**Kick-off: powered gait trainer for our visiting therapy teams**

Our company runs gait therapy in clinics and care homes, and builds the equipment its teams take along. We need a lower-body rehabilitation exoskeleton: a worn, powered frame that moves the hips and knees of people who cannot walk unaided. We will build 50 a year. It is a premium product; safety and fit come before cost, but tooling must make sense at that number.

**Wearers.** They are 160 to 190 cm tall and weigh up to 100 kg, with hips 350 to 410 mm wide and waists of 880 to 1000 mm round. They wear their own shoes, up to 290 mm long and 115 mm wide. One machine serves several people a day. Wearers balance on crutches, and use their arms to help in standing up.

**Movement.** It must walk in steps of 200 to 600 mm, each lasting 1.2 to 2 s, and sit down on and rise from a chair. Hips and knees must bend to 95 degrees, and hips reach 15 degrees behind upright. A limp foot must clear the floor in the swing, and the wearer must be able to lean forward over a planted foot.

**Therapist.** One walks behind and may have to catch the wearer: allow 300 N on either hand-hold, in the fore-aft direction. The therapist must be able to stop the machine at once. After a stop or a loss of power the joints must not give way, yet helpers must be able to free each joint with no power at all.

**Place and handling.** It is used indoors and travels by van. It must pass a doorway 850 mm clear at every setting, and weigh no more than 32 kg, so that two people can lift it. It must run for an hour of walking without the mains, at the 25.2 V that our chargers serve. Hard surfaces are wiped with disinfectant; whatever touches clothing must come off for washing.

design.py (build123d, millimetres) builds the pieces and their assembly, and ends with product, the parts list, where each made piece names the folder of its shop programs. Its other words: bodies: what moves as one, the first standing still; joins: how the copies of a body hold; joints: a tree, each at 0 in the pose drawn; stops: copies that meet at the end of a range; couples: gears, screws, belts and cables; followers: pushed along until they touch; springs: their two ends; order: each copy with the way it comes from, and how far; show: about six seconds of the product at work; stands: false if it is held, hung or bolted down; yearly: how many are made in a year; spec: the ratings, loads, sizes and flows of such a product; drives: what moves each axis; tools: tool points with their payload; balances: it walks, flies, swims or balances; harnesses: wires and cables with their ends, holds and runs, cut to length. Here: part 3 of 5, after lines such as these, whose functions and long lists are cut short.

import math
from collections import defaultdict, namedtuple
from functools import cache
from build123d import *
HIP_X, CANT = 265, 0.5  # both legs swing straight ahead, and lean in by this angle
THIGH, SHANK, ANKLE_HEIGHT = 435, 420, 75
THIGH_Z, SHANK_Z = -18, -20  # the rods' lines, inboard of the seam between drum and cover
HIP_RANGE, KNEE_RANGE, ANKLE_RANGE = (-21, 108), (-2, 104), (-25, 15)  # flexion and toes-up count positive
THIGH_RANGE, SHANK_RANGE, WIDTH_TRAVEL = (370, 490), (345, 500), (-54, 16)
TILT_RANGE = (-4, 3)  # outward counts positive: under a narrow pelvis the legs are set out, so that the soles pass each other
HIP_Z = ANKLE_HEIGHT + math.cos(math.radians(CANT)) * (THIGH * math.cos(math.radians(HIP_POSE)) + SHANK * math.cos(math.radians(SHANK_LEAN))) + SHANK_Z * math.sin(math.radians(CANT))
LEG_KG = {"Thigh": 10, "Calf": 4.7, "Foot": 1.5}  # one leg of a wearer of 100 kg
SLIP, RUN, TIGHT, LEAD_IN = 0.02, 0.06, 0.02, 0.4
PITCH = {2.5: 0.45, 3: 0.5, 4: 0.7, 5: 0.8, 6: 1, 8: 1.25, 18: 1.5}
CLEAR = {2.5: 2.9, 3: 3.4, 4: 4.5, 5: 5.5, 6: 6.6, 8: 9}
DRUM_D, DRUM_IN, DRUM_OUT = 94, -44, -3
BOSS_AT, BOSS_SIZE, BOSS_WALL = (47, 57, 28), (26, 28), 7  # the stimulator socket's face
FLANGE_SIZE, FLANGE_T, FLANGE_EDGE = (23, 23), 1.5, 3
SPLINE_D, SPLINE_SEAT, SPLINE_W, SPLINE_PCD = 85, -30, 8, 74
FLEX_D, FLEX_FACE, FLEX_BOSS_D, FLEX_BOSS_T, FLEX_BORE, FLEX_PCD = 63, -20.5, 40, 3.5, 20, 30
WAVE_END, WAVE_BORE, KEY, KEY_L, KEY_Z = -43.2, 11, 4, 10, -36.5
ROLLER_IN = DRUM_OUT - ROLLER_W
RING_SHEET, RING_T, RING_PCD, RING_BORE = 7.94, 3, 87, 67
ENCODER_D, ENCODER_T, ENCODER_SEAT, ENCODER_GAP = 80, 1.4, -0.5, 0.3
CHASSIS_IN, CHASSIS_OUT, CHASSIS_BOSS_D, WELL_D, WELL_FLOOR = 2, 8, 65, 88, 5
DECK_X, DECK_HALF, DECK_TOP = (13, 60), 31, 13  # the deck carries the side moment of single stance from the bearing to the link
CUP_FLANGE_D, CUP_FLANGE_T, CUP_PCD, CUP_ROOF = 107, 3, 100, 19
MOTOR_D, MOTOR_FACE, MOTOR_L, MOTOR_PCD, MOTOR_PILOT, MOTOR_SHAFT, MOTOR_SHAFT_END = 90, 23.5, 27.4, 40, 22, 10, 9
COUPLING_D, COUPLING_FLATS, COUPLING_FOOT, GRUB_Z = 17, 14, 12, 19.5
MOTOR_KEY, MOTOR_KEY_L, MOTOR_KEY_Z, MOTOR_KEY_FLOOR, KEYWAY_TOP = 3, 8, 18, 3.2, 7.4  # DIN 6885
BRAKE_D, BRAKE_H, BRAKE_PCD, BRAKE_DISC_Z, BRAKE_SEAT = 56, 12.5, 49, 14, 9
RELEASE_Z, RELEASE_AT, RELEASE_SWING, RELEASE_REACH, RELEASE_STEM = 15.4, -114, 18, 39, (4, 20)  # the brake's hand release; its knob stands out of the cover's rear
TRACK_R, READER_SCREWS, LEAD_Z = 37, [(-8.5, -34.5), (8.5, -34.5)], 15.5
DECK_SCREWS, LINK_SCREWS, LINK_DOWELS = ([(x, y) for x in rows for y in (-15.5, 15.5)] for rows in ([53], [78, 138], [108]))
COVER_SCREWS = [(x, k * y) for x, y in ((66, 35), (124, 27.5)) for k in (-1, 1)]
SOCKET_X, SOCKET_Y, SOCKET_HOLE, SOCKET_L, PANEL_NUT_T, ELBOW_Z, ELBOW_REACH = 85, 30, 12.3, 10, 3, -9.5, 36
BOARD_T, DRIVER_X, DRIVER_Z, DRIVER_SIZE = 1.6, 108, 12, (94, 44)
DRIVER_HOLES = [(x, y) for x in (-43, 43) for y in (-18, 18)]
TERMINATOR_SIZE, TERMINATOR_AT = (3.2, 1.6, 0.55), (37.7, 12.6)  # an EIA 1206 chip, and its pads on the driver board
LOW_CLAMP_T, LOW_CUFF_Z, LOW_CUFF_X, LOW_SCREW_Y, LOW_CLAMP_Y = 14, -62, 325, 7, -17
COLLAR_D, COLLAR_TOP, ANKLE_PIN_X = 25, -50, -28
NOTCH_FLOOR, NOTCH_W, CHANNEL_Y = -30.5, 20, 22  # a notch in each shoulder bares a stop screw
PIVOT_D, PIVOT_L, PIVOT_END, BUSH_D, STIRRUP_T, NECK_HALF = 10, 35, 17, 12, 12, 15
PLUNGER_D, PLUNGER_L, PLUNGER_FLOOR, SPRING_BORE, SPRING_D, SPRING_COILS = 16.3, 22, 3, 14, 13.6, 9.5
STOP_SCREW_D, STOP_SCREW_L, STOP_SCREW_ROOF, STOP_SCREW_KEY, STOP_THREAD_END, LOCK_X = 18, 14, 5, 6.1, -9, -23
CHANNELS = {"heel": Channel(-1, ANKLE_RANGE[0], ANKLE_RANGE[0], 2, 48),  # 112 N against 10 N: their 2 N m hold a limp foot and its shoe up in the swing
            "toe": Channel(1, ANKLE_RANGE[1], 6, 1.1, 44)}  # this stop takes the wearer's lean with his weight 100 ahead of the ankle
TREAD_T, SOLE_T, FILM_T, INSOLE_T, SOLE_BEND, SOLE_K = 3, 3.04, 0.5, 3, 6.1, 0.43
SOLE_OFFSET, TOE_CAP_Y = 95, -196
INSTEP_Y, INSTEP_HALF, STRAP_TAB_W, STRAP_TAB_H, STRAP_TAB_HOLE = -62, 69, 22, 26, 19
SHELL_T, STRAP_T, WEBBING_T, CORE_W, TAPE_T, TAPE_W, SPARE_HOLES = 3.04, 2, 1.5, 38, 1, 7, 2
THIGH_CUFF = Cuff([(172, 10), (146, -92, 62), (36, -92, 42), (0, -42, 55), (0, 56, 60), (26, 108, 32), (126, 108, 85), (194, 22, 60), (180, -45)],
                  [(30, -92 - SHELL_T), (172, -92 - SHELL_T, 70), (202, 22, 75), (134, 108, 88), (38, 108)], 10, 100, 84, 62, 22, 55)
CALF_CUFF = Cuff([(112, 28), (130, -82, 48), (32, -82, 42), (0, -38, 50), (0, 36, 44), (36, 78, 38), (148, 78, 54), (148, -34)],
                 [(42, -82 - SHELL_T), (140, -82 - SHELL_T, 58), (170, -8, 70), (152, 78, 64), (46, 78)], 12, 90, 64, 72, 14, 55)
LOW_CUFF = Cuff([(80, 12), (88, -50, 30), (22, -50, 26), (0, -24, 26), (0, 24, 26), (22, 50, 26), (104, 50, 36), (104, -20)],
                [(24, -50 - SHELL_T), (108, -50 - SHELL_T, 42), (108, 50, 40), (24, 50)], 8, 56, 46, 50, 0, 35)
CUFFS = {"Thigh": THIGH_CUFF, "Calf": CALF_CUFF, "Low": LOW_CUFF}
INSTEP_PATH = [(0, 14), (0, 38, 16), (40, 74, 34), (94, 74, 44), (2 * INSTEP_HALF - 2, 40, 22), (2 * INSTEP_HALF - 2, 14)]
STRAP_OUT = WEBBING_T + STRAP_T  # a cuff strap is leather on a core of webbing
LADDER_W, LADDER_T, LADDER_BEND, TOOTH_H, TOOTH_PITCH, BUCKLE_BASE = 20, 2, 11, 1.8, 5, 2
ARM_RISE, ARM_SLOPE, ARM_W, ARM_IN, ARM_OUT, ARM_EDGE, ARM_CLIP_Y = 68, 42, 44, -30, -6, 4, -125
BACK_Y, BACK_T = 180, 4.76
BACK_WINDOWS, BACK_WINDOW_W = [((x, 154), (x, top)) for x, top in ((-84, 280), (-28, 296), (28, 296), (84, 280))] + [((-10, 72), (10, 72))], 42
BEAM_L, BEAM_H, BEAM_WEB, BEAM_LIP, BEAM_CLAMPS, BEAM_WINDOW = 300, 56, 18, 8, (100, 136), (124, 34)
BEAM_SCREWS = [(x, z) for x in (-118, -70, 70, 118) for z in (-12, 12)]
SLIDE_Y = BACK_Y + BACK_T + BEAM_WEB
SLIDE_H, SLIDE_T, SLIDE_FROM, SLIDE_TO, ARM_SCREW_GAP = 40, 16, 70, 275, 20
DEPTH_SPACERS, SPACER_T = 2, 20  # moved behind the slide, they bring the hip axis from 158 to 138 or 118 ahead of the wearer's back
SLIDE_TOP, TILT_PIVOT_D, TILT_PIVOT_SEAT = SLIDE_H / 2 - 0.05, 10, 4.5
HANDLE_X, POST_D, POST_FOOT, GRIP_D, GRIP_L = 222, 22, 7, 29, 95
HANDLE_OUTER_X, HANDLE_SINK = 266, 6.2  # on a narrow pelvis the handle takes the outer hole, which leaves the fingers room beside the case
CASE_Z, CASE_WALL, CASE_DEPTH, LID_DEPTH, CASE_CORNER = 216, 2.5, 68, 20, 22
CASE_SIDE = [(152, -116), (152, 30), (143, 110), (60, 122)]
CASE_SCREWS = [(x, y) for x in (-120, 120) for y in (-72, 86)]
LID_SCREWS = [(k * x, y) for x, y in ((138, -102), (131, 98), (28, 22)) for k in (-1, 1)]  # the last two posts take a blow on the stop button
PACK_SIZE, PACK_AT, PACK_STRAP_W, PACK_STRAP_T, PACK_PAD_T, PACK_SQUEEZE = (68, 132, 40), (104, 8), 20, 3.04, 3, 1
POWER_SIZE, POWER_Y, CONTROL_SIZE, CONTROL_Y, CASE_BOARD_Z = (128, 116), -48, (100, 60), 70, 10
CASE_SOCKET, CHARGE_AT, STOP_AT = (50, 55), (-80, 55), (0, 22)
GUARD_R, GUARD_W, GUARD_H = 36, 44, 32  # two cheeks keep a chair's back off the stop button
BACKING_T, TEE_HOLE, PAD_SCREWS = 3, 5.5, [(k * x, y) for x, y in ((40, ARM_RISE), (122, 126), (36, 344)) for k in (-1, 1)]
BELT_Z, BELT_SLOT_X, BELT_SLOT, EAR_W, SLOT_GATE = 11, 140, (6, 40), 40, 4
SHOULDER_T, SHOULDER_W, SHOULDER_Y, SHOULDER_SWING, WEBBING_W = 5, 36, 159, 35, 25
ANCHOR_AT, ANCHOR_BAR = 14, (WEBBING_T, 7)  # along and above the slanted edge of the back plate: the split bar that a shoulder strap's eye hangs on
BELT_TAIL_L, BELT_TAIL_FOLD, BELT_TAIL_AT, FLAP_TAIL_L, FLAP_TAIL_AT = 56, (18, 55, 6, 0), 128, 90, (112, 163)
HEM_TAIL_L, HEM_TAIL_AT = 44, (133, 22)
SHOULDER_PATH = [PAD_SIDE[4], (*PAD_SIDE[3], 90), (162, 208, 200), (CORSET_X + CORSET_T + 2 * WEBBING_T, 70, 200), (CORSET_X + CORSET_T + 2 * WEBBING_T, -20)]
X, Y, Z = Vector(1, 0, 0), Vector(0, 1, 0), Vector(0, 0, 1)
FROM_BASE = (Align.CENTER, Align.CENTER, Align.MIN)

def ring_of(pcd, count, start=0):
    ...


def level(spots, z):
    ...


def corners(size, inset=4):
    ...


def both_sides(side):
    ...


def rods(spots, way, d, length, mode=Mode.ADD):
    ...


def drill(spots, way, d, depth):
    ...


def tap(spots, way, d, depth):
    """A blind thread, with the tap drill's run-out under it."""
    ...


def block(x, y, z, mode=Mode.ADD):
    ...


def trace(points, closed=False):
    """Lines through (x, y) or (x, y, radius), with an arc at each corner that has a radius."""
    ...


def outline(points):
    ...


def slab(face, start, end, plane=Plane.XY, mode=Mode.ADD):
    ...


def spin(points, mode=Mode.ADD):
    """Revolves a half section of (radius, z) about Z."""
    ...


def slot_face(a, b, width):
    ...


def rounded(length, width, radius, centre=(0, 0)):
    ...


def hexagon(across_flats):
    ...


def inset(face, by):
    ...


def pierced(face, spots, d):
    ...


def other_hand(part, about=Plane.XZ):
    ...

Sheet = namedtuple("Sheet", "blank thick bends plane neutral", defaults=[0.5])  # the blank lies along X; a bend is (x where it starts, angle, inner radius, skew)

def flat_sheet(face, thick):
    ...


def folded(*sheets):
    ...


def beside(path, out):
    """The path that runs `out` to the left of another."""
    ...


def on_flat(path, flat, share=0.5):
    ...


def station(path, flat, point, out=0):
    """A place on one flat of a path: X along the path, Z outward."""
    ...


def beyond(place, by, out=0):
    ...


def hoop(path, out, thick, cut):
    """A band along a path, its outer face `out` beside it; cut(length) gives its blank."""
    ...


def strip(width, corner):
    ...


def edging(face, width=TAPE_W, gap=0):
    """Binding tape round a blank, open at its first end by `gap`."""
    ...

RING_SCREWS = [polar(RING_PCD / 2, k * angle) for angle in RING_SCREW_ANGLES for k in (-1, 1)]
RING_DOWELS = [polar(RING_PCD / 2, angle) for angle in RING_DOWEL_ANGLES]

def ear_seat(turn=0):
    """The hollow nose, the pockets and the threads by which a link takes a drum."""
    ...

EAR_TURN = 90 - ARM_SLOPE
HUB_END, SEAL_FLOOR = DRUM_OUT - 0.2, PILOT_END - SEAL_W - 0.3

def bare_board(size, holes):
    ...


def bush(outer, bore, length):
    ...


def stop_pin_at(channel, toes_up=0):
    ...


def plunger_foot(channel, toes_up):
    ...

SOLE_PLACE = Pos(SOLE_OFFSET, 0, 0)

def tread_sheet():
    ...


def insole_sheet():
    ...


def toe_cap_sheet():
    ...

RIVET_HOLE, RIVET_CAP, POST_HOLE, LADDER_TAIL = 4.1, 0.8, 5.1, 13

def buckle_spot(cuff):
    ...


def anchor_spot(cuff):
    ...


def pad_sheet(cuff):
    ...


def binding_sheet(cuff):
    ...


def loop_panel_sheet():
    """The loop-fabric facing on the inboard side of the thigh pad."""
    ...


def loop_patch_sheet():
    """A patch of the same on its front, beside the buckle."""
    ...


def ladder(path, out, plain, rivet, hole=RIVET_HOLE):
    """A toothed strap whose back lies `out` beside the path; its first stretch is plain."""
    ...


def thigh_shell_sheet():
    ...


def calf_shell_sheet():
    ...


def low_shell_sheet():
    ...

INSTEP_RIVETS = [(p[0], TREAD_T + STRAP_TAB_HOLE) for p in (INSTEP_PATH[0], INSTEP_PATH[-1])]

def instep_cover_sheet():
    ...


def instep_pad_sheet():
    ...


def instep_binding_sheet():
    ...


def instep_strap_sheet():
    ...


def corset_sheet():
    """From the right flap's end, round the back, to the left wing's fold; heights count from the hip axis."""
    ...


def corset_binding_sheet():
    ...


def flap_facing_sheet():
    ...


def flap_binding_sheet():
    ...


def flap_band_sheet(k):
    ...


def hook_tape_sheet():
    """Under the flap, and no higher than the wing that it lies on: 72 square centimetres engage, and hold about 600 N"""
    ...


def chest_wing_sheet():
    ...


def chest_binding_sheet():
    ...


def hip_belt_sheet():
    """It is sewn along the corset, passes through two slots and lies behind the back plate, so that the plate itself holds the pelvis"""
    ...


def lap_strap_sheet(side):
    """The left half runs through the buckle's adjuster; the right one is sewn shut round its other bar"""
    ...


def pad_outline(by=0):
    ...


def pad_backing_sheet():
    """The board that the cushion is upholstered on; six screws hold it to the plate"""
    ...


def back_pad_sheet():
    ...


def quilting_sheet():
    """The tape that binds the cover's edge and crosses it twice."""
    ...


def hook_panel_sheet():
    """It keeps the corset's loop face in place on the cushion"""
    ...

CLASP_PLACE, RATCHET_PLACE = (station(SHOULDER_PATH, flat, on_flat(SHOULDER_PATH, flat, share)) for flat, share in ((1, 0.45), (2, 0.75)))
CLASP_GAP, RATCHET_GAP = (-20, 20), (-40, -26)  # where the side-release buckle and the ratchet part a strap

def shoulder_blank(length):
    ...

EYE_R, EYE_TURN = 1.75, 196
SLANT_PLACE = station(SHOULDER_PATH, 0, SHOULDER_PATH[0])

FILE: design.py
def strap_head_sheet(front):
    """One length of webbing: from its rolled-up spare through the buckle's adjuster, back along the cushion's edge, and by a diagonal fold round a bar of the back plate.
    The roll lets out 460, for a shoulder strap of 900 in all."""
    def on_slant(spots):
        return [(*beyond(SLANT_PLACE, p[0], p[1]), *p[2:]) for p in spots]

    lay, gap, half = WEBBING_T + 0.2, 2 * EYE_R + WEBBING_T, WEBBING_T / 2
    under, over = (beside([*SHOULDER_PATH[:2], beyond(CLASP_PLACE, gap / 2 - CLASP_BAR)], SHOULDER_T + half + lift) for lift in (0, gap))
    base = SHOULDER_T + half + gap
    turn = [(60, base), (4, base, 8), (4, base + 17, 8), (38, base + 18, 20), (70, base + 15, 6), (70, base + lay, 6), (30, base + lay)]
    turns = [beside(turn, -k * lay) for k in range(3)]
    roll = on_slant([*(p for t in turns for p in t[1:-1]), turns[-1][-1]])[::-1]
    quarter = math.pi / 2 * (EYE_R + half)
    creep = math.sqrt(2) * quarter  # how far the diagonal fold sets the webbing aside
    path = [*roll, over[1], *((*side[2], gap / 2 - 0.1) for side in (over, under)), under[1], *on_slant([(ANCHOR_AT + creep, SHOULDER_T + half)])]
    fold = sum(edge.length for edge in trace(path))
    first = fold + creep + BACK_Y + BACK_T - SHOULDER_Y - EYE_R
    second = first + quarter + ANCHOR_BAR[1] - ANCHOR_BAR[0] - 2 * EYE_R
    third = second + quarter + BACK_T - EYE_R
    bends = [(fold, -180, EYE_R, -45 * front), (first, -90, EYE_R, 0), (second, -90, EYE_R, 0), (third, -5, EYE_R, 0), (third + 5.5, 5, EYE_R, 0)]
    sheet = hoop(path, half, WEBBING_T, lambda _: strip(WEBBING_W, 1)(third + 36))
    return sheet._replace(bends=[*sheet.bends, *bends])


STRAP_TOP, STRAP_PIVOT = [beyond(CLASP_PLACE, CLASP_GAP[1]), SHOULDER_PATH[2]], 12
RATCHET_DROP = sum(edge.length for edge in trace(beside([*STRAP_TOP, beyond(RATCHET_PLACE, 0)], SHOULDER_T / 2))) - STRAP_PIVOT


def shoulder_strap_sheet(slant):
    length = STRAP_PIVOT + RATCHET_DROP / math.cos(math.radians(slant)) + RATCHET_GAP[0]
    blank = Pos(STRAP_PIVOT, 0) * Rot(0, 0, -slant) * Pos(-STRAP_PIVOT, 0) * shoulder_blank(length)
    return hoop([*STRAP_TOP, beyond(RATCHET_PLACE, 0)], SHOULDER_T, SHOULDER_T, lambda _: blank)


def shoulder_strap_end_sheet():
    """It carries the right strap's ratchet down to the corset."""
    return hoop([beyond(RATCHET_PLACE, RATCHET_GAP[1]), *SHOULDER_PATH[3:]], SHOULDER_T, SHOULDER_T, strip(SHOULDER_W, 6))


def strap_link_sheet():
    """The left shoulder strap's lower end; it is sewn to the hip belt where that leaves the back plate"""
    foot = BELT_SLOT_X + 2 * WEBBING_T
    return hoop([beyond(RATCHET_PLACE, RATCHET_GAP[0] - 40), (*beyond(RATCHET_PLACE, RATCHET_GAP[0] + 6), 8), (foot, 92, 8), (foot, BELT_Z - CORE_W / 2)], 0, WEBBING_T, strip(WEBBING_W, 1))


def carry_loop_sheet():
    return hoop([(-4, 0), (-23, 0, 4), (-23, 10, 4), (23, 10, 4), (23, 0, 4), (4, 0)], 0, WEBBING_T, strip(WEBBING_W, 1))


def eyed(length, bends=()):
    """Webbing whose end is turned back round a ring and sewn down."""
    back = math.radians(EYE_TURN) * (EYE_R + WEBBING_T / 2) + EYE_R / math.tan(math.radians(EYE_TURN / 2 - 90)) - 1.5
    return Sheet(strip(WEBBING_W, 1)(length + back), WEBBING_T, [*bends, (length, EYE_TURN, EYE_R, 0)], Plane.XY)


def tail_sheet(name):
    return {"Belt": eyed(BELT_TAIL_L, [BELT_TAIL_FOLD]), "Flap": eyed(FLAP_TAIL_L), "Hem": eyed(HEM_TAIL_L)}[name]


@cache
def make_strap_ring(reach, corner):
    half = WEBBING_W / 2 + 1.8
    with BuildPart() as ring:
        path = Wire(trace([(0, -half, 2), (reach, -half, corner), (reach, half, corner), (0, half, 2)], closed=True))
        with BuildSketch(Plane(path.position_at(0), z_dir=path.tangent_at(0))):
            Circle(1.7)
        sweep(path=path)
    return ring.part


HARNESS_RIVET = -72  # from the buckle that draws the harness tight


def harness_patch_sheet():
    return Sheet(pierced(rounded(36, 30, 6), [(0, 0)], RIVET_HOLE), STRAP_T, [], Plane.XY.offset(-STRAP_T))


@cache
def make_harness_ladder():
    path = [(HARNESS_RIVET - 9, 0), (HARNESS_RIVET + 14, 0, 60), (-24, BUCKLE_BASE, 60), (38, BUCKLE_BASE)]
    return ladder(path, 0, 18, station(path, 0, (HARNESS_RIVET, 0)))


CLASP_BAR, CLASP_TAB_L = 24, 20


def buckle_tab_sheet():
    return eyed(CLASP_TAB_L)


@cache
def make_strap_buckle(width):
    half = width / 2 + 0.1
    with BuildPart() as buckle:
        slab(rounded(2 * CLASP_BAR + 12, 2 * half + 6, 2.5, (-3.5, 0)), 0, 9)
        chamfer(buckle.edges().group_by(Axis.Z)[-1], 1.5)
        drill([(0, k * (half + 7.4), 0) for k in (-1, 1)], Z, 16, 9)
        for side in (-1, 1):
            block((side * (CLASP_BAR - 5), side * 2 * CLASP_BAR), (-half, half), (0, 9), Mode.SUBTRACT)
            rods([(side * CLASP_BAR, -half, EYE_R)], Y, 3.4, 2 * half)
        block((-CLASP_BAR - 8, -CLASP_BAR - 4), (-half, half), (2 * EYE_R + WEBBING_T, 8))  # the adjuster's edge, which locks the webbing
    return buckle.part


# ---------------------------------------------------------------- pelvis
def leg_frame(side):
    """The hip's frame with the leg hanging straight; side is -1 on the wearer's right."""
    return Pos(side * HIP_X, 0, HIP_Z) * Rot(0, side * CANT, 0) * Plane((0, 0, 0), x_dir=-Z, z_dir=X * side).location


SPACERS_T = DEPTH_SPACERS * SPACER_T

ARM_END = SPACERS_T - SLIDE_Y
ARM_SCREWS = [(-ARM_RISE + k * ARM_SCREW_GAP / 2, ARM_END, (ARM_IN + ARM_OUT) / 2) for k in (-1, 1)]


def arm_outline():
    slope = math.radians(ARM_SLOPE)
    middle = [(-30 * math.sin(slope), -30 * math.cos(slope)), (-ARM_RISE, -ARM_RISE / math.tan(slope)), (-ARM_RISE, ARM_END - 2 * ARM_EDGE)]
    lower, upper = beside(middle, ARM_W / 2), beside(middle, -ARM_W / 2)
    return outline([lower[0], (*lower[1], 30), lower[2], upper[2], (*upper[1], 60), upper[0]])


@cache
def make_right_pelvis_arm():
    with BuildPart() as arm:
        slab(arm_outline(), ARM_IN, ARM_OUT)
        fillet([e for e in arm.edges().group_by(Axis.Z)[-1] if abs(e.length - ARM_W) > 0.001], ARM_EDGE)
        split(bisect_by=Plane((0, ARM_END, 0), z_dir=Y))
        ear_seat(EAR_TURN)
        tap(ARM_SCREWS, Y, 8, 22)
        drill(ARM_SCREWS[:1], Y, TILT_PIVOT_D, TILT_PIVOT_SEAT + 0.5)
        tap([(-ARM_RISE + 6, ARM_CLIP_Y, ARM_OUT)], -Z, 4, 9)
    return arm.part


@cache
def make_left_pelvis_arm():
    return other_hand(make_right_pelvis_arm())


@cache
def make_depth_spacer():
    with BuildPart() as spacer:
        slab(rounded(ARM_W, ARM_OUT - ARM_IN, ARM_EDGE, (ARM_SCREW_GAP / 2, 0)), 0, SPACER_T)
        drill([(0, 0, 0)], Z, TILT_PIVOT_D + 0.1, SPACER_T)
        drill([(ARM_SCREW_GAP, 0, 0)], Z, 8.2, SPACER_T)
    return spacer.part


@cache
def make_pelvis_slide():
    """X outward from the middle of the back, Y up; the clamp screws end its travel in the long slot, and the arm's tilt in the short one"""
    pivot, lower = (Vector(-q.X, q.Z - HIP_Z - ARM_RISE) for q in ((leg_frame(-1) * Pos(p)).position for p in ARM_SCREWS))
    tilts = [tuple(pivot + (lower - pivot).rotate(Axis.Z, angle + CANT) + X * play)[:2] for angle, play in zip(TILT_RANGE, (0.2, -0.2))]
    with BuildPart() as slide:
        slab(rounded(SLIDE_TO - SLIDE_FROM, 2 * SLIDE_TOP, 4, ((SLIDE_FROM + SLIDE_TO) / 2, 0)), -SLIDE_T / 2, SLIDE_T / 2)
        slab(slot_face((BEAM_CLAMPS[0] - WIDTH_TRAVEL[1] + 0.2, 0), (BEAM_CLAMPS[1] - WIDTH_TRAVEL[0] - 0.2, 0), 8.5), -SLIDE_T / 2, SLIDE_T / 2, mode=Mode.SUBTRACT)
        slab(slot_face(*tilts, 8.4), -SLIDE_T / 2, SLIDE_T / 2, mode=Mode.SUBTRACT)
        drill([pivot + Z * SLIDE_T / 2], -Z, TILT_PIVOT_D + 0.1, SLIDE_T)
        for d, depth in ((CLEAR[6], SLIDE_H), (10.6, HANDLE_SINK)):
            drill([(x, -SLIDE_TOP, 0) for x in (HANDLE_X, HANDLE_OUTER_X)], Y, d, depth)
    return slide.part


@cache
def make_pelvis_beam():
    """Z points back from the back plate"""
    with BuildPart() as beam:
        slab(rounded(BEAM_L, BEAM_H, 4), 0, BEAM_WEB + BEAM_LIP)
        block((-BEAM_L, BEAM_L), (-SLIDE_H / 2, SLIDE_H / 2), (BEAM_WEB, BEAM_WEB + BEAM_LIP), Mode.SUBTRACT)
        drill([(k * x, 0, 0) for x in BEAM_CLAMPS for k in (-1, 1)], Z, 8, BEAM_WEB)
        drill(level(BEAM_SCREWS, 0), Z, 6, BEAM_WEB)
        slab(rounded(*BEAM_WINDOW, 8), 0, BEAM_WEB, mode=Mode.SUBTRACT)
    return beam.part


POST_THREAD, POST_BORE, POST_FLOOR = 14, 17, 28
POST_SECTION = [(SLIDE_T / 2, 0), (SLIDE_T / 2, POST_FOOT - 2), (POST_D / 2, POST_FOOT), (POST_D / 2, POST_FOOT + GRIP_L - 5), (POST_D / 2 - 1, POST_FOOT + GRIP_L - 4)]


@cache
def make_handle_post():
    with BuildPart() as post:
        spin([(0, 0), *POST_SECTION, (0, POST_SECTION[-1][1])])
        tap([(0, 0, 0)], Z, 6, POST_THREAD)
        drill([(0, 0, POST_FLOOR)], Z, POST_BORE, GRIP_L)
    return post.part


@cache
def make_grip():
    r, bore, step = GRIP_D / 2, POST_D / 2 - 0.3, (GRIP_L - 11) / 4
    waves = [p for k in range(4) for p in ((r, k * step + 3), (r - 1.6, (k + 0.5) * step + 1.5, 20), (r, (k + 1) * step))]
    with BuildPart() as grip:
        spin([(bore, 0), (r, 0), *waves, (r + 0.5, GRIP_L - 10), (r + 0.5, GRIP_L, 3), (0, GRIP_L), (0, GRIP_L - 4), (bore, GRIP_L - 4)])
    return grip.part


# ---------------------------------------------------------------- back unit; Z points back from the back plate
@cache
def case_outline(by=0):
    return inset(outline(both_sides([(*p, CASE_CORNER) for p in CASE_SIDE])), by)


def back_plate_sheet():
    """It carries the torque of both hips to the wearer's trunk; hip belt and shoulder straps lie in slots of its four ears.
    Each slot has a gate, through which the slack webbing is worked out edgewise."""
    half, (low, high) = WEBBING_W / 2 + 0.5, ANCHOR_BAR
    ear = [(ANCHOR_AT - half - 7, -20), (ANCHOR_AT - half - 7, high, 6), (ANCHOR_AT + half + 7, high, 6), (ANCHOR_AT + half + 24, -4)]
    slot = [(ANCHOR_AT + u, v, 0.5) for u, v in ((-half, -2), (-half, low), (half, low), (half, -2))]
    gate = [(ANCHOR_AT + k * SLOT_GATE / 2, v) for k, v in ((-1, 0), (-1, high + 1), (1, high + 1), (1, 0))]
    with BuildSketch() as plate:
        add(pad_outline())
        add(Pos(0, CASE_Z) * case_outline())
        for k in (-1, 1):
            for spots, mode in ((ear, Mode.ADD), (slot, Mode.SUBTRACT), (gate, Mode.SUBTRACT)):
                add(outline([(k * x, y, *p[2:]) for p in spots for x, y in [beyond(SLANT_PLACE, *p[:2])]]), mode=mode)
            add(rounded(EAR_W, 2 * BELT_SLOT[1], 8, (k * (BELT_SLOT_X + 11 - EAR_W / 2), BELT_Z + 12)))
            add(rounded(*BELT_SLOT, 1, (k * BELT_SLOT_X, BELT_Z)), mode=Mode.SUBTRACT)
            add(rounded(EAR_W / 2, SLOT_GATE, 1, (k * (BELT_SLOT_X + EAR_W / 4), BELT_Z)), mode=Mode.SUBTRACT)
        with Locations(*((x, ARM_RISE + z) for x, z in BEAM_SCREWS)):
            Circle(CLEAR[6] / 2, mode=Mode.SUBTRACT)
        add([slot_face(*ends, BACK_WINDOW_W) for ends in BACK_WINDOWS], mode=Mode.SUBTRACT)
        with Locations(*PAD_SCREWS):
            Circle(TEE_HOLE / 2, mode=Mode.SUBTRACT)
    return Sheet(plate.face(), BACK_T, [], Plane.XY.offset(-BACK_T))


@cache
def make_back_plate():
    with BuildPart() as plate:
        add(folded(back_plate_sheet()))
        drill([(x, CASE_Z + y, 0) for x, y in CASE_SCREWS], -Z, 4, BACK_T)
    return plate.part


def piping_sheet():
    """The welt on the corner of the back plate that stands out beside the pad."""
    with BuildSketch() as welt:
        add(Pos(0, CASE_Z) * edging(case_outline(), 8))
        add(outline([(104, 318), (170, 226), (200, 226), (200, 380), (104, 380)]), mode=Mode.INTERSECT)
    return flat_sheet(welt.face(), STRAP_T)


CASE_BOTTOM, CASE_HALF = CASE_SIDE[0][1], CASE_SIDE[0][0]
POWER_HOLES, LEG_FUSES = [*corners(POWER_SIZE), (0, 30)], both_sides([(-44, -26)])
POWER_SCREWS = [(x, POWER_Y + y) for x, y in POWER_HOLES]
CONTROL_SCREWS = [(x, CONTROL_Y + y) for x, y in corners(CONTROL_SIZE)]
PACK_TOP = CASE_WALL + PACK_SIZE[2] + PACK_PAD_T - PACK_SQUEEZE
PACK_POST_Y = PACK_SIZE[1] / 2 + 6
PACK_POSTS = [(i * PACK_AT[0], PACK_AT[1] + k * PACK_POST_Y) for i in (-1, 1) for k in (-1, 1)]
TIE_BAR = (PACK_POSTS[0][0], PACK_POSTS[0][1] - 4, 30)


@cache
def make_back_case():
    with BuildPart() as case:
        slab(case_outline(), 0, CASE_DEPTH)
        slab(case_outline(CASE_WALL), CASE_WALL, CASE_DEPTH, mode=Mode.SUBTRACT)
        for side in (-1, 1):  # cradles of the packs
            centre = (side * PACK_AT[0], PACK_AT[1])
            slab(rounded(PACK_SIZE[0] + 5, PACK_SIZE[1] + 5, 4, centre), CASE_WALL, 18)
            slab(rounded(PACK_SIZE[0] + 0.6, PACK_SIZE[1] + 0.6, 0.5, centre), CASE_WALL, 18, mode=Mode.SUBTRACT)
        for spots, d, top in ((LID_SCREWS, 4, CASE_DEPTH), (PACK_POSTS, 4, PACK_TOP), (POWER_SCREWS + CONTROL_SCREWS, 3, CASE_BOARD_Z)):  # posts for heat-set inserts
            rods(level(spots, CASE_WALL), Z, 2 * d + 2.5, top - CASE_WALL)
            drill(level(spots, top), -Z, d + 1, 2 * d + 1)
        rods([TIE_BAR], X, 4, 17)
        for x, y in LID_SCREWS:
            block((x + math.copysign(4, x), x + math.copysign(11.5, x)), (y - 1.2 - math.copysign(3, y), y + 1.2 - math.copysign(3, y)), (CASE_WALL, CASE_DEPTH - 5))
        drill(level(CASE_SCREWS, 0), Z, CLEAR[4], CASE_WALL)
        drill([(x, y - CASE_Z, 0) for x, y in PAD_SCREWS[2:4]], Z, 9, CASE_WALL)
        drill([(k * CASE_SOCKET[0], CASE_BOTTOM, CASE_SOCKET[1]) for k in (-1, 1)], Y, SOCKET_HOLE, CASE_WALL)
        drill([(-CASE_HALF, *CHARGE_AT)], X, SOCKET_HOLE, CASE_WALL)
        block((-9.6, 9.6), (CASE_BOTTOM, CASE_BOTTOM + CASE_WALL), (CASE_SOCKET[1] - 6.45, CASE_SOCKET[1] + 6.45), Mode.SUBTRACT)  # the main switch lies underneath, away from the handles
    return case.part


@cache
def lid_body(by=0):
    with BuildPart() as lid:
        slab(case_outline(by), -by, LID_DEPTH - by)
        fillet(lid.edges().group_by(Axis.Z)[-1], 14 - by)
    return lid.part


@cache
def make_back_lid():
    with BuildPart() as lid:
        add(lid_body())
        add(lid_body(CASE_WALL), mode=Mode.SUBTRACT)
        with BuildPart():
            rods(level(LID_SCREWS, 0), Z, 13, LID_DEPTH)
            add(lid_body(CASE_WALL / 2), mode=Mode.INTERSECT)
        with BuildPart():  # the lip that centres it in the case
            slab(case_outline(CASE_WALL + 0.3), -3, 0)
            slab(case_outline(CASE_WALL - 1), 0, 3)
            slab(case_outline(CASE_WALL + 2), -3, 3, mode=Mode.SUBTRACT)
        drill(level(LID_SCREWS, 0), Z, CLEAR[4], 4)
        drill(level(LID_SCREWS, 4), Z, 8.5, LID_DEPTH)
        drill([(*STOP_AT, LID_DEPTH)], -Z, 22.3, CASE_WALL)  # IEC 60947 panel hole
        with BuildSketch(Plane((*STOP_AT, LID_DEPTH))):
            Circle(GUARD_R + 4)
            Circle(GUARD_R, mode=Mode.SUBTRACT)
            Rectangle(GUARD_W, 3 * GUARD_R, mode=Mode.INTERSECT)
        extrude(amount=GUARD_H)
        for k in range(-5, 6):
            slab(slot_face((9 * k, -88), (9 * k, -48), 3), LID_DEPTH - CASE_WALL, LID_DEPTH, mode=Mode.SUBTRACT)
    return lid.part


def pack_clamp_sheet():
    return Sheet(pierced(rounded(PACK_STRAP_W, 2 * PACK_POST_Y + 14, 4), [(0, -PACK_POST_Y), (0, PACK_POST_Y)], CLEAR[4]), PACK_STRAP_T, [], Plane.XY)


def pack_pad_sheet():
    return Sheet(rounded(PACK_STRAP_W, PACK_SIZE[1] - 20, 2), PACK_PAD_T, [], Plane.XY.offset(-PACK_PAD_T))


@cache
def make_battery():
    with BuildPart() as pack:
        Box(*PACK_SIZE, align=FROM_BASE)
        fillet(pack.edges().filter_by(Axis.X), 8)
    return pack.part


@cache
def make_power_board():
    with BuildPart() as board:
        add(bare_board(POWER_SIZE, POWER_HOLES))
        drill(level(LEG_FUSES, 0), Z, 2.7, BOARD_T)  # for the fuse holders' pegs
    return board.part


@cache
def make_control_board():
    return bare_board(CONTROL_SIZE, corners(CONTROL_SIZE))


STOP_DEPTH = 28


@cache
def make_stop_button():
    with BuildPart() as button:
        spin([(0, -STOP_DEPTH), (10.5, -STOP_DEPTH), (10.5, -13), (11, -13), (11, 0), (15, 0), (15, 9), (11, 9), (11, 16), (20, 16), (20, 28, 6), (0, 30)])
    return button.part


@cache
def make_stop_button_nut():
    return bush(29, 22, 6)


@cache
def make_main_switch():
    with BuildPart() as switch:
        block((-9.5, 9.5), (-6.35, 6.35), (-11, 0))
        block((-10.5, 10.5), (-7.5, 7.5), (0, 2))
        slab(outline([(-8.3, 2), (8.3, 2), (8.3, 5.1), (-8.3, 3.1)]), -5, 5, Plane.XZ)
        for x in (-3.5, 3.5):
            block((x - 0.4, x + 0.4), (-2.4, 2.4), (-17.1, -11))
    return switch.part


# ---------------------------------------------------------------- standard parts
CLIP_REACH, CLIP_T, SOLE_CLIP_T, CABLE_D, SOLE_CABLE_D = 11.5, 2.4, 1.6, 7, 3


@cache
def make_cable_clip(cable, screw, thick):
    r = cable / 2
    with BuildPart() as clip:
        rods([(-CLIP_REACH, -5, r + thick / 2)], Y, cable + thick, 10)
        block((-CLIP_REACH, 5), (-5, 5), (0, thick))
        drill([(-CLIP_REACH, -5, r + thick / 2)], Y, cable, 10)
        drill([(0, 0, 0)], Z, screw + 0.4, thick)
    return clip.part


CAP_HEAD, HEX_KEY = {3: 5.5, 4: 7, 5: 8.5, 6: 10, 8: 13}, {2.5: 1.5, 3: 2, 4: 2.5, 5: 3, 6: 4, 8: 5}


@cache
def make_cap_screw(d, length):
    with BuildPart() as screw:
        spin([(0, -length), (0.38 * d, -length), (d / 2, 0.12 * d - length), (d / 2, 0), (CAP_HEAD[d] / 2, 0), (CAP_HEAD[d] / 2, 0.9 * d), (0.45 * CAP_HEAD[d], d), (0, d)])
        slab(hexagon(HEX_KEY[d] + (0.5 if d < 5 else 1)), 0.45 * d, d, mode=Mode.SUBTRACT)
    return screw.part


@cache
def make_button_screw(d, length):
    with BuildPart() as screw:
        spin([(0, -length), (0.38 * d, -length), (d / 2, 0.12 * d - length), (d / 2, 0), (0.95 * d, 0), (0.95 * d, 0.08 * d), (0.86 * d, 0.22 * d), (0.42 * d, 0.55 * d), (0, 0.55 * d)])
        slab(hexagon(HEX_KEY[d]), 0.2 * d, d, mode=Mode.SUBTRACT)
    return screw.part


@cache
def make_sunk_screw(d, length):
    with BuildPart() as screw:
        spin([(0, -length), (0.4 * d, -length), (d / 2, 0.1 * d - length), (d / 2, -0.62 * d), (1.12 * d, 0), (0, 0)])
        slab(hexagon(HEX_KEY[d]), -0.44 * d, 0, mode=Mode.SUBTRACT)
    return screw.part


@cache
def make_set_screw(d, length):
    with BuildPart() as screw:
        spin([(0, -length), (d / 2 - 0.4, -length), (d / 2, 0.4 - length), (d / 2, 0), (0, 0)])
        slab(hexagon(d / 2), -0.39 * length, 0, mode=Mode.SUBTRACT)
    return screw.part


@cache
def make_dowel(d, length):
    with BuildPart() as pin:
        rods([(0, 0, 0)], Z, d, length)
        chamfer(pin.edges().filter_by(GeomType.CIRCLE), LEAD_IN)
    return pin.part


@cache
def make_insert(d, length):
    with BuildPart() as insert:
        rods([(0, 0, 0)], -Z, d + 1, length)
        drill([(0, 0, 0)], -Z, d, length)
    return insert.part


@cache
def make_tee_nut():
    """Its four prongs are left off"""
    with BuildPart() as nut:
        spin([(2, -6.9), (2.65, -6.9), (2.65, 0), (7.5, 0), (7.5, 1.1), (2, 1.1)])
    return nut.part


@cache
def make_rivet(d, grip):
    with BuildPart() as rivet:
        head = [(d / 2, 0), (0.875 * d, 0), (0.62 * d, 0.6 * d, 0.7 * d), (0, 0.6 * d)]
        spin([*head, *((p[0], -grip - p[1], *p[2:]) for p in reversed(head))])
    return rivet.part


@cache
def make_washer(outer, bore, thick):
    return bush(outer, bore, thick)


# ---------------------------------------------------------------- pieces that are a cut blank and its bends
@cache
def make_thigh_pad():
    return folded(pad_sheet(THIGH_CUFF))


@cache
def make_thigh_binding():
    return folded(binding_sheet(THIGH_CUFF))


@cache
def make_calf_pad():
    return folded(pad_sheet(CALF_CUFF))


@cache
def make_calf_binding():
    return folded(binding_sheet(CALF_CUFF))


@cache
def make_low_pad():
    return folded(pad_sheet(LOW_CUFF))


@cache
def make_low_binding():
    return folded(binding_sheet(LOW_CUFF))


@cache
def make_upper_band():
    return folded(flap_band_sheet(0))


@cache
def make_lower_band():
    return folded(flap_band_sheet(1))


@cache
def make_tread():
    return folded(tread_sheet())


@cache
def make_insole():
    return folded(insole_sheet())


@cache
def make_toe_cap():
    return folded(toe_cap_sheet())


@cache
def make_loop_panel():
    return folded(loop_panel_sheet())


@cache
def make_loop_patch():
    return folded(loop_patch_sheet())


@cache
def make_thigh_shell():
    return folded(thigh_shell_sheet())


@cache
def make_calf_shell():
    return folded(calf_shell_sheet())


@cache
def make_low_shell():
    return folded(low_shell_sheet())


@cache
def make_instep_cover():
    return folded(instep_cover_sheet())


@cache
def make_instep_pad():
    return folded(instep_pad_sheet())


@cache
def make_instep_binding():
    return folded(instep_binding_sheet())


@cache
def make_instep_strap():
    return folded(instep_strap_sheet())


@cache
def make_corset():
    return folded(corset_sheet())


@cache
def make_flap_facing():
    return folded(flap_facing_sheet())


@cache
def make_hook_tape():
    return folded(hook_tape_sheet())


@cache
def make_chest_wing():
    return folded(chest_wing_sheet())


@cache
def make_chest_binding():
    return folded(chest_binding_sheet())


@cache
def make_pad_backing():
    return folded(pad_backing_sheet())


@cache
def make_back_pad():
    return folded(back_pad_sheet())


@cache
def make_quilting():
    return folded(quilting_sheet())


@cache
def make_strap_head(front):
    return folded(strap_head_sheet(front))


@cache
def make_shoulder_strap(slant):
    return folded(shoulder_strap_sheet(slant))


@cache
def make_shoulder_strap_end():
    return folded(shoulder_strap_end_sheet())


@cache
def make_strap_link():
    return folded(strap_link_sheet())


@cache
def make_hip_belt():
    return folded(hip_belt_sheet())


@cache
def make_lap_strap(side):
    return folded(lap_strap_sheet(side))


@cache
def make_hook_panel():
    return folded(hook_panel_sheet())


@cache
def make_corset_binding():
    return folded(corset_binding_sheet())


@cache
def make_flap_binding():
    return folded(flap_binding_sheet())


@cache
def make_carry_loop():
    return folded(carry_loop_sheet())


@cache
def make_tail(name):
    """A pull tab."""
    return folded(tail_sheet(name))


@cache
def make_harness_patch():
    return folded(harness_patch_sheet())


@cache
def make_buckle_tab():
    return folded(buckle_tab_sheet())


@cache
def make_piping():
    return folded(piping_sheet())


@cache
def make_pack_clamp():
    return folded(pack_clamp_sheet())


@cache
def make_pack_pad():
    return folded(pack_pad_sheet())


# ---------------------------------------------------------------- where each copy stands, and the order in which it goes in
PLACES, BODIES, JOINS, JOINTS, COUPLES, FOLLOWERS, DRIVES, STOPS, SPRINGS, TOOLS, HARNESSES = defaultdict(list), defaultdict(list), [], [], [], [], [], [], [], [], []
SIDES = {"right": -1, "left": 1}


def point(frame, *local):
    return [round(v, 3) for v in (frame * Pos(*local)).position]


def heading(frame, way):
    return [round(v, 6) for v in ((frame * Pos(*way)).position - frame.position).normalized()]


class Bench:
    """Puts copies on one body, in one frame, and notes the steps."""

    def __init__(self, body, frame, steps=None):
        self.body, self.frame, self.steps = body, frame, [] if steps is None else steps

    def on(self, body=None, frame=None):
        return Bench(body or self.body, self.frame if frame is None else frame, self.steps)

    def aside(self):
        return Bench(self.body, self.frame)

    def copy(self, piece, place=Location()):
        PLACES[piece].append(self.frame * place)
        BODIES[self.body].append(f"{piece}-{len(PLACES[piece])}")
        return BODIES[self.body][-1]

    def step(self, copies, way=None, travel=60, **how):
        self.steps.append({"put": copies, **({} if way is None else {"from": heading(self.frame, way), "travel": travel}), **how})
        return copies

    def put(self, piece, way=None, place=Location(), travel=60, **how):
        return self.step([self.copy(piece, place)], way, travel, **how)[0]

    def fasten(self, piece, spots, way, travel=40):
        return self.step([self.copy(piece, Plane(p, z_dir=way).location) for p in spots], way, travel)

    def mount(self, name, built, way, travel=60):
        self.steps.append({"group": name, "steps": built.steps})
        self.step(["@" + name], way, travel)


def join(how, base, *copies):
    JOINS.extend([copy, base, how] for copy in copies)


def joint(name, kind, upper, lower, frame, axis, span, pose, **more):
    JOINTS.append({"name": name, "type": kind, "on": upper, "moves": lower, "at": point(frame, 0, 0, 0), "axis": heading(frame, axis), "range": [end - pose for end in span], **more})


def end_stops(*pairs):
    STOPS.extend({"joint": JOINTS[-1]["name"], "at": end, "between": list(pair)} for end, pair in zip(JOINTS[-1]["range"], pairs))


Drive = namedtuple("Drive", "bench frame chassis board stator reader brake sockets electrodes")


def build_drive(hand, kind, front, upper, drum_frame, link, link_copy):
    """A drive with the link below it, built aside."""
    name, frame = f"{hand} {kind}", link.frame
    lower = link.aside()
    out, rotor = lower.on(upper, drum_frame), lower.on(name + " rotor")
    drum = out.put("Drum")
    out.step([out.copy("Roller outer ring", Pos(0, 0, ROLLER_IN)), lower.copy("Roller inner ring", Pos(0, 0, ROLLER_IN))], Z)
    join("press", drum, *out.fasten("Dowel 3x8", level(RING_DOWELS, DRUM_OUT - 5.5), Z))
    ring = out.put(f"{hand.title()} {kind} stop ring", Z)
    out.fasten("Button screw M3x8", level(RING_SCREWS, DRUM_OUT + RING_T), Z)
    join("glue", ring, out.put("Encoder ring", Z, Pos(0, 0, ENCODER_SEAT)))
    join("press", lower.put("Hub", -Z), lower.put("Shaft seal", Z, Pos(0, 0, SEAL_FLOOR)))  # it keeps the reducer's grease off the brake
    chassis = lower.put("Chassis", Z)
    flexspline = lower.put("Flexspline", -Z)
    lower.fasten("Cap screw M5x25", level(ring_of(FLEX_PCD, 8), FLEX_FACE - FLEX_BOSS_T), -Z)
    out.put("Circular spline", -Z)
    out.fasten("Button screw M4x16", level(ring_of(SPLINE_PCD, 8), SPLINE_SEAT - SPLINE_W), -Z)
    reader = lower.put("Encoder reader", Z)
    lower.fasten("Button screw M2.5x4", level(READER_SCREWS, WELL_FLOOR + BOARD_T), Z)
    release = lower.on(name + " release", frame * Pos(0, 0, RELEASE_Z) * Rot(0, 0, front * (RELEASE_AT + RELEASE_SWING / 2)))
    brake, _, lever = lower.step([lower.copy("Brake magnet"), rotor.copy("Brake disc"), release.copy("Brake release")], Z)
    lower.fasten("Cap screw M3x10", level(ring_of(BRAKE_PCD, 3, 60), BRAKE_SEAT), Z)

    places = [(SOCKET_X, k * front * SOCKET_Y) for k in (-1, 1)]
    kinds = ("Bus outlet", "Bus socket") if kind == "hip" else ("Bus socket",)
    sockets = [lower.put(piece, -Z, Pos(*p, CHASSIS_IN)) for piece, p in zip(kinds, places)]  # each is turned to where its elbow must point, then locked by its nut
    if kind == "knee":
        lower.put("Blanking plug", -Z, Pos(*places[1], CHASSIS_IN))
    lower.step([lower.copy("Panel nut", Pos(*p, CHASSIS_OUT + PANEL_NUT_T)) for p in places], Z)
    join("press", link_copy, *link.fasten("Dowel 5x12", level(LINK_DOWELS, CHASSIS_IN - 6), Z))
    lower.put("Nose plate", -Z)
    lower.mount(name + " link", link, -Z)
    lower.fasten("Sunk screw M5x25", level(DECK_SCREWS, DECK_TOP), Z)
    lower.fasten("Sunk screw M5x16", level(LINK_SCREWS, CHASSIS_OUT), Z)

    motor = lower.aside()  # the input shaft runs in the motor's two bearings alone; the wave generator's Oldham hub takes up the offset of the pilots
    spinning = motor.on(rotor.body)
    stator, bell = motor.step([motor.copy("Motor stator"), spinning.copy("Motor rotor")])
    spinning.put("Motor key", X, Pos(MOTOR_KEY_FLOOR, 0, MOTOR_KEY_Z) * Rot(0, 0, -90))
    spinning.put("Input shaft", -Z)
    spinning.fasten("Set screw M3x4", [(0, COUPLING_D / 2, GRUB_Z)], Y)
    motor.put("Motor cup", -Z, travel=80)
    motor.fasten("Sunk screw M5x10", level(ring_of(MOTOR_PCD, 3), CUP_ROOF), -Z)
    lower.mount(name + " motor", motor, Z, 80)
    lower.fasten("Cap screw M3x8", level(ring_of(CUP_PCD, 4, 45), CHASSIS_OUT + CUP_FLANGE_T), Z, 50)
    rotor.put("Key", place=Pos(0, 3, KEY_Z), path=[[v * far for v in heading(frame, way)] for way, far in ((Y, 4), (-Z, 30))])
    wave = rotor.put("Wave generator", -Z)
    rotor.fasten("Large washer M4", [(0, 0, WAVE_END)], -Z)
    rotor.fasten("Button screw M4x8", [(0, 0, WAVE_END - 1)], -Z)
    join("snap", drum, out.put("Dome", -Z))  # sealant in the groove keeps the grease in

    posts = [(DRIVER_X + x, y) for x, y in DRIVER_HOLES]
    lower.fasten("Spacer", level(posts, CHASSIS_OUT), Z)
    board = lower.put("Driver board", Z, Pos(DRIVER_X, 0, DRIVER_Z))
    lower.fasten("Cap screw M3x10", level(posts, DRIVER_Z + BOARD_T), Z)
    if kind == "knee":  # the CAN bus ends here: its terminator is soldered to the pads R24, lead-free, with an iron
        join("solder", board, lower.put("Bus terminator", Z, Pos(DRIVER_X, 0, DRIVER_Z) * Pos(*TERMINATOR_AT, BOARD_T)))
    shell = lower.aside()
    cover = shell.put(f"{hand.title()} cover")
    join("press", cover, *shell.fasten("Insert M3x6", level(COVER_SCREWS, CHASSIS_OUT), -Z))  # all inserts are knurled and set hot
    boss = Plane((BOSS_AT[0], front * BOSS_AT[1], BOSS_AT[2]), x_dir=Z, z_dir=Y * front).location
    electrodes = shell.put("Panel socket", Y * front, boss)
    shell.on(frame=frame * boss).fasten("Socket screw", level(corners(FLANGE_SIZE, FLANGE_EDGE), FLANGE_T), Z)
    lower.mount(name + " cover", shell, Z)
    lower.fasten("Button screw M3x12", level(COVER_SCREWS, CHASSIS_IN), -Z)
    knob, = release.fasten("Release knob", [(RELEASE_REACH, 0, 0)], X)
    joint(release.body, "hinge", lower.body, release.body, release.frame, -Z * front, (0, RELEASE_SWING), 0, holds_by=[brake, lever])  # it frees the joint with no current at all, so that helpers can seat the wearer
    end_stops((knob, cover), (knob, cover))

    JOINTS.append({"name": rotor.body, "type": "hinge", "on": lower.body, "moves": rotor.body, "at": point(frame, 0, 0, 0), "axis": heading(frame, Z * (front if kind == "hip" else -front))})
    COUPLES.append({"follows": rotor.body, "drive": name, "ratio": -101, "between": [wave, flexspline], "unit": True})
    # 0.95 N m x 101 x 0.7 would give 67 N m, so the reducer's own ratings hold; 2900 rpm / 101 is 172 degrees a second.
    DRIVES.append({"joint": name, "by": [stator, bell], "rated": 47, "peak": 110, "speed": 170, "brake": True})
    return Drive(lower, frame, chassis, board, stator, reader, brake, sockets, electrodes)


def fit_buckle(bench, place, rivet="Cap rivet"):
    bench.step([bench.copy("Buckle", place), bench.copy("Buckle pins", place)], Plane(place).z_dir, 20)
    bench.put(rivet, -Plane(place).z_dir, place, 8)


def fit_cuff(link, name, front, seat, screw, screws, droop=0):
    cuff = CUFFS[name]
    shell = link.put(f"{name} shell", -Z, place := Plane(seat, x_dir=-Z, z_dir=X * front).location, 30)
    link.fasten(screw, level(screws, seat[2]), -Z)
    bench = link.on(frame=link.frame * place)
    band = bench.on(frame=bench.frame * Pos(0, 0, front * cuff.strap_shift))
    anchors = [band.on(frame=band.frame * station(cuff.path, flat, spot)) for flat, spot in ((1, anchor_spot(cuff)), (4, on_flat(cuff.path, 4)))]
    for anchor in anchors:
        anchor.fasten("Screw post", [(0, 0, 0)], -Z, 12)
    pad = bench.put(f"{name} pad", in_place="wound")
    join("glue", shell, pad)  # self-adhesive hook tape: the pad peels off for washing and bares the screws
    if name in LEG_KG:
        TOOLS.append({"on": shell, "at": point(bench.frame, max(p[0] for p in cuff.path) / 2, 0, 0), "payload_kg": LEG_KG[name]})
    if cuff is THIGH_CUFF:
        join("glue", pad, bench.put("Loop panel", in_place="wound"), bench.put("Loop patch", place=Pos(0, 0, -front * 28), in_place="wound"))
    pivot = Pos(cuff.buckle_at, 0) * Rot(0, -front * droop, 0) * Pos(-cuff.buckle_at, 0)
    core, strap, binding = (band.put(f"{name} {layer}", place=pivot, in_place="wound") for layer in ("core", "strap", "binding"))
    join("sew", strap, core, binding)  # they are sewn flat, and wrapped together
    fit_buckle(band, station(cuff.path, 5, buckle_spot(cuff), STRAP_OUT), "Buckle rivet")
    band.put(f"{name} ladder", in_place="threaded")
    for anchor, thick, length in zip(anchors, (STRAP_OUT, LADDER_T), (8, 6)):
        anchor.fasten("Large washer M4", [(0, 0, SHELL_T + thick)], Z, 8)
        anchor.fasten(f"Domed screw M4x{length}", [(0, 0, SHELL_T + thick + 1)], Z, 10)

def build_foot(hand, side, body, ankle):
    floor = Pos(ankle.position.X, ankle.position.Y, 0)
    foot, over = Bench(body, floor), Rot(0, 90 + 90 * side, 0)
    plate = foot.put(f"{hand.title()} sole plate")
    top = TREAD_T + SOLE_T
    TOOLS.append({"on": plate, "at": point(floor, -side * SOLE_OFFSET, INSTEP_Y, top), "payload_kg": LEG_KG["Foot"]})
    tread, film = foot.put("Tread", -Z, Pos(0, 0, TREAD_T / 2) * over), foot.put("Sole sensor", Z, Pos(0, 0, top + FILM_T / 2) * over)
    join("glue", plate, tread, film, foot.put("Toe cap", Z, Pos(0, 0, top + INSOLE_T / 2) * over))
    join("glue", film, foot.put("Insole", Z, Pos(0, 0, top + FILM_T + INSOLE_T / 2) * over))
    sole = Plane(over * SOLE_PLACE * Pos(BUCKLE_BASE - INSTEP_HALF, INSTEP_Y))
    arch = foot.on(frame=floor * Plane(sole.origin, x_dir=sole.x_dir, z_dir=sole.x_dir.cross(Z)).location)
    strap = arch.put("Instep strap", X)
    arch.put("Rivet 4x5", X, station(INSTEP_PATH, 4, INSTEP_RIVETS[1], STRAP_T), 12)
    cover = arch.put("Instep cover", in_place="wound")
    join("sew", cover, strap, arch.put("Instep binding", in_place="wound"))
    fit_buckle(arch, station(INSTEP_PATH, 1, on_flat(INSTEP_PATH, 1)))
    join("glue", cover, arch.put("Instep pad", in_place="wound"))
    arch.put("Instep ladder", in_place="threaded")
    arch.put("Rivet 4x5", -X, station(INSTEP_PATH, 0, INSTEP_RIVETS[0], BUCKLE_BASE + LADDER_T), 12)
    return foot, film, floor * Pos(0, 0, top + FILM_T) * over


def screw_turn(channel, toes_up):
    """How many degrees a stop screw is turned in from its setting, to stop the ankle at this angle."""
    return (plunger_foot(channel, toes_up) - plunger_foot(channel, channel.setting)) / PITCH[STOP_SCREW_D] * 360


def fit_ankle_stop(bench, hand, name, front, toes_up, roller):
    channel = CHANNELS[name]
    foot, y = plunger_foot(channel, toes_up), front * channel.way * CHANNEL_Y
    rim = plunger_foot(channel, channel.setting) - PLUNGER_L
    sliding, setting = bench.on(f"{hand} {name} plunger"), bench.on(f"{hand} {name} stop")
    plunger, = sliding.fasten("Ankle plunger", [(foot, y, 0)], -X, 60)
    coil, = sliding.fasten(f"{hand.title()} {name} spring", [(foot - PLUNGER_FLOOR, y, 0)], -X, 60)
    screw, = setting.fasten("Stop screw", [(rim, y, 0)], -X)
    lock, = bench.fasten("Lock screw", [(LOCK_X, y, -STOP_SCREW_D / 2 - 12)], -Z)
    SPRINGS.append({"copy": coil, "from": [setting.body, point(bench.frame, rim - STOP_SCREW_L + STOP_SCREW_ROOF, y, 0)], "to": [sliding.body, point(bench.frame, foot - PLUNGER_FLOOR, y, 0)]})
    joint(sliding.body, "slide", bench.body, sliding.body, bench.frame * Pos(foot, y), X, sorted(plunger_foot(channel, end) for end in ANKLE_RANGE), foot, after={setting.body: screw_turn(channel, channel.end)})
    end_stops((plunger, screw))
    FOLLOWERS.append({"joint": sliding.body, "between": [plunger, roller], "toward": 1})
    joint(setting.body, "screw", bench.body, setting.body, bench.frame * Pos(rim, y), X, (screw_turn(channel, channel.end), screw_turn(channel, 0)), 0,
          pitch=PITCH[STOP_SCREW_D], holds_by=[lock, screw], after={f"{hand} ankle": -toes_up})
    return [plunger, roller]


def build_ankle(hand, front, rod_body, shank, toes_up):
    """The shank rod with the ankle on it, built aside."""
    ankle = shank * Pos(SHANK, 0, SHANK_Z)
    bench = Bench(rod_body, ankle)
    housing = bench.put("Ankle housing")
    rod = bench.put("Shank rod", -X, Pos(-SHANK, 0, 0))
    join("glue", housing, rod)
    join("press", housing, *bench.fasten("Dowel 5x40", [(ANKLE_PIN_X, 0, PIVOT_END + 0.5)], -Z, 50))  # dowels are m6 in reamed holes, drawn at size, and go in with retaining compound
    lever = Bench(f"{hand} foot", ankle * Rot(0, 0, front * toes_up))
    stirrup = lever.put("Stirrup", place=Rot(90 - 90 * front, 0, 0))
    rollers = lever.fasten("Stop pin", [(x, front * y, -STIRRUP_T / 2) for x, y in map(stop_pin_at, CHANNELS.values())], Z)
    join("press", stirrup, *rollers, *(lever.fasten("Ankle bush", [(0, 0, k * STIRRUP_T / 2)], Z * k)[0] for k in (-1, 1)))
    bench.mount(f"{hand} stirrup", lever, X)
    join("press", housing, *bench.fasten("Ankle pin", [(0, 0, PIVOT_END)], -Z, 50))
    heel_stop, _ = [fit_ankle_stop(bench, hand, name, front, toes_up, roller) for name, roller in zip(CHANNELS, rollers)]
    clamp = bench.put("Low cuff clamp", -X, Pos(LOW_CUFF_X - SHANK, 0, 0), 220)
    bench.fasten("Cap screw M5x16", [(LOW_CUFF_X - SHANK, LOW_CLAMP_Y, 8)], Z)
    join("clamp", rod, clamp)
    return bench, lever.frame, rod, heel_stop


Leg = namedtuple("Leg", "front hip knee arm clips plugs sleeve rod film film_frame")
PLUG_TURNS = {"hip in": 112, "hip out": -8, "knee in": -114}
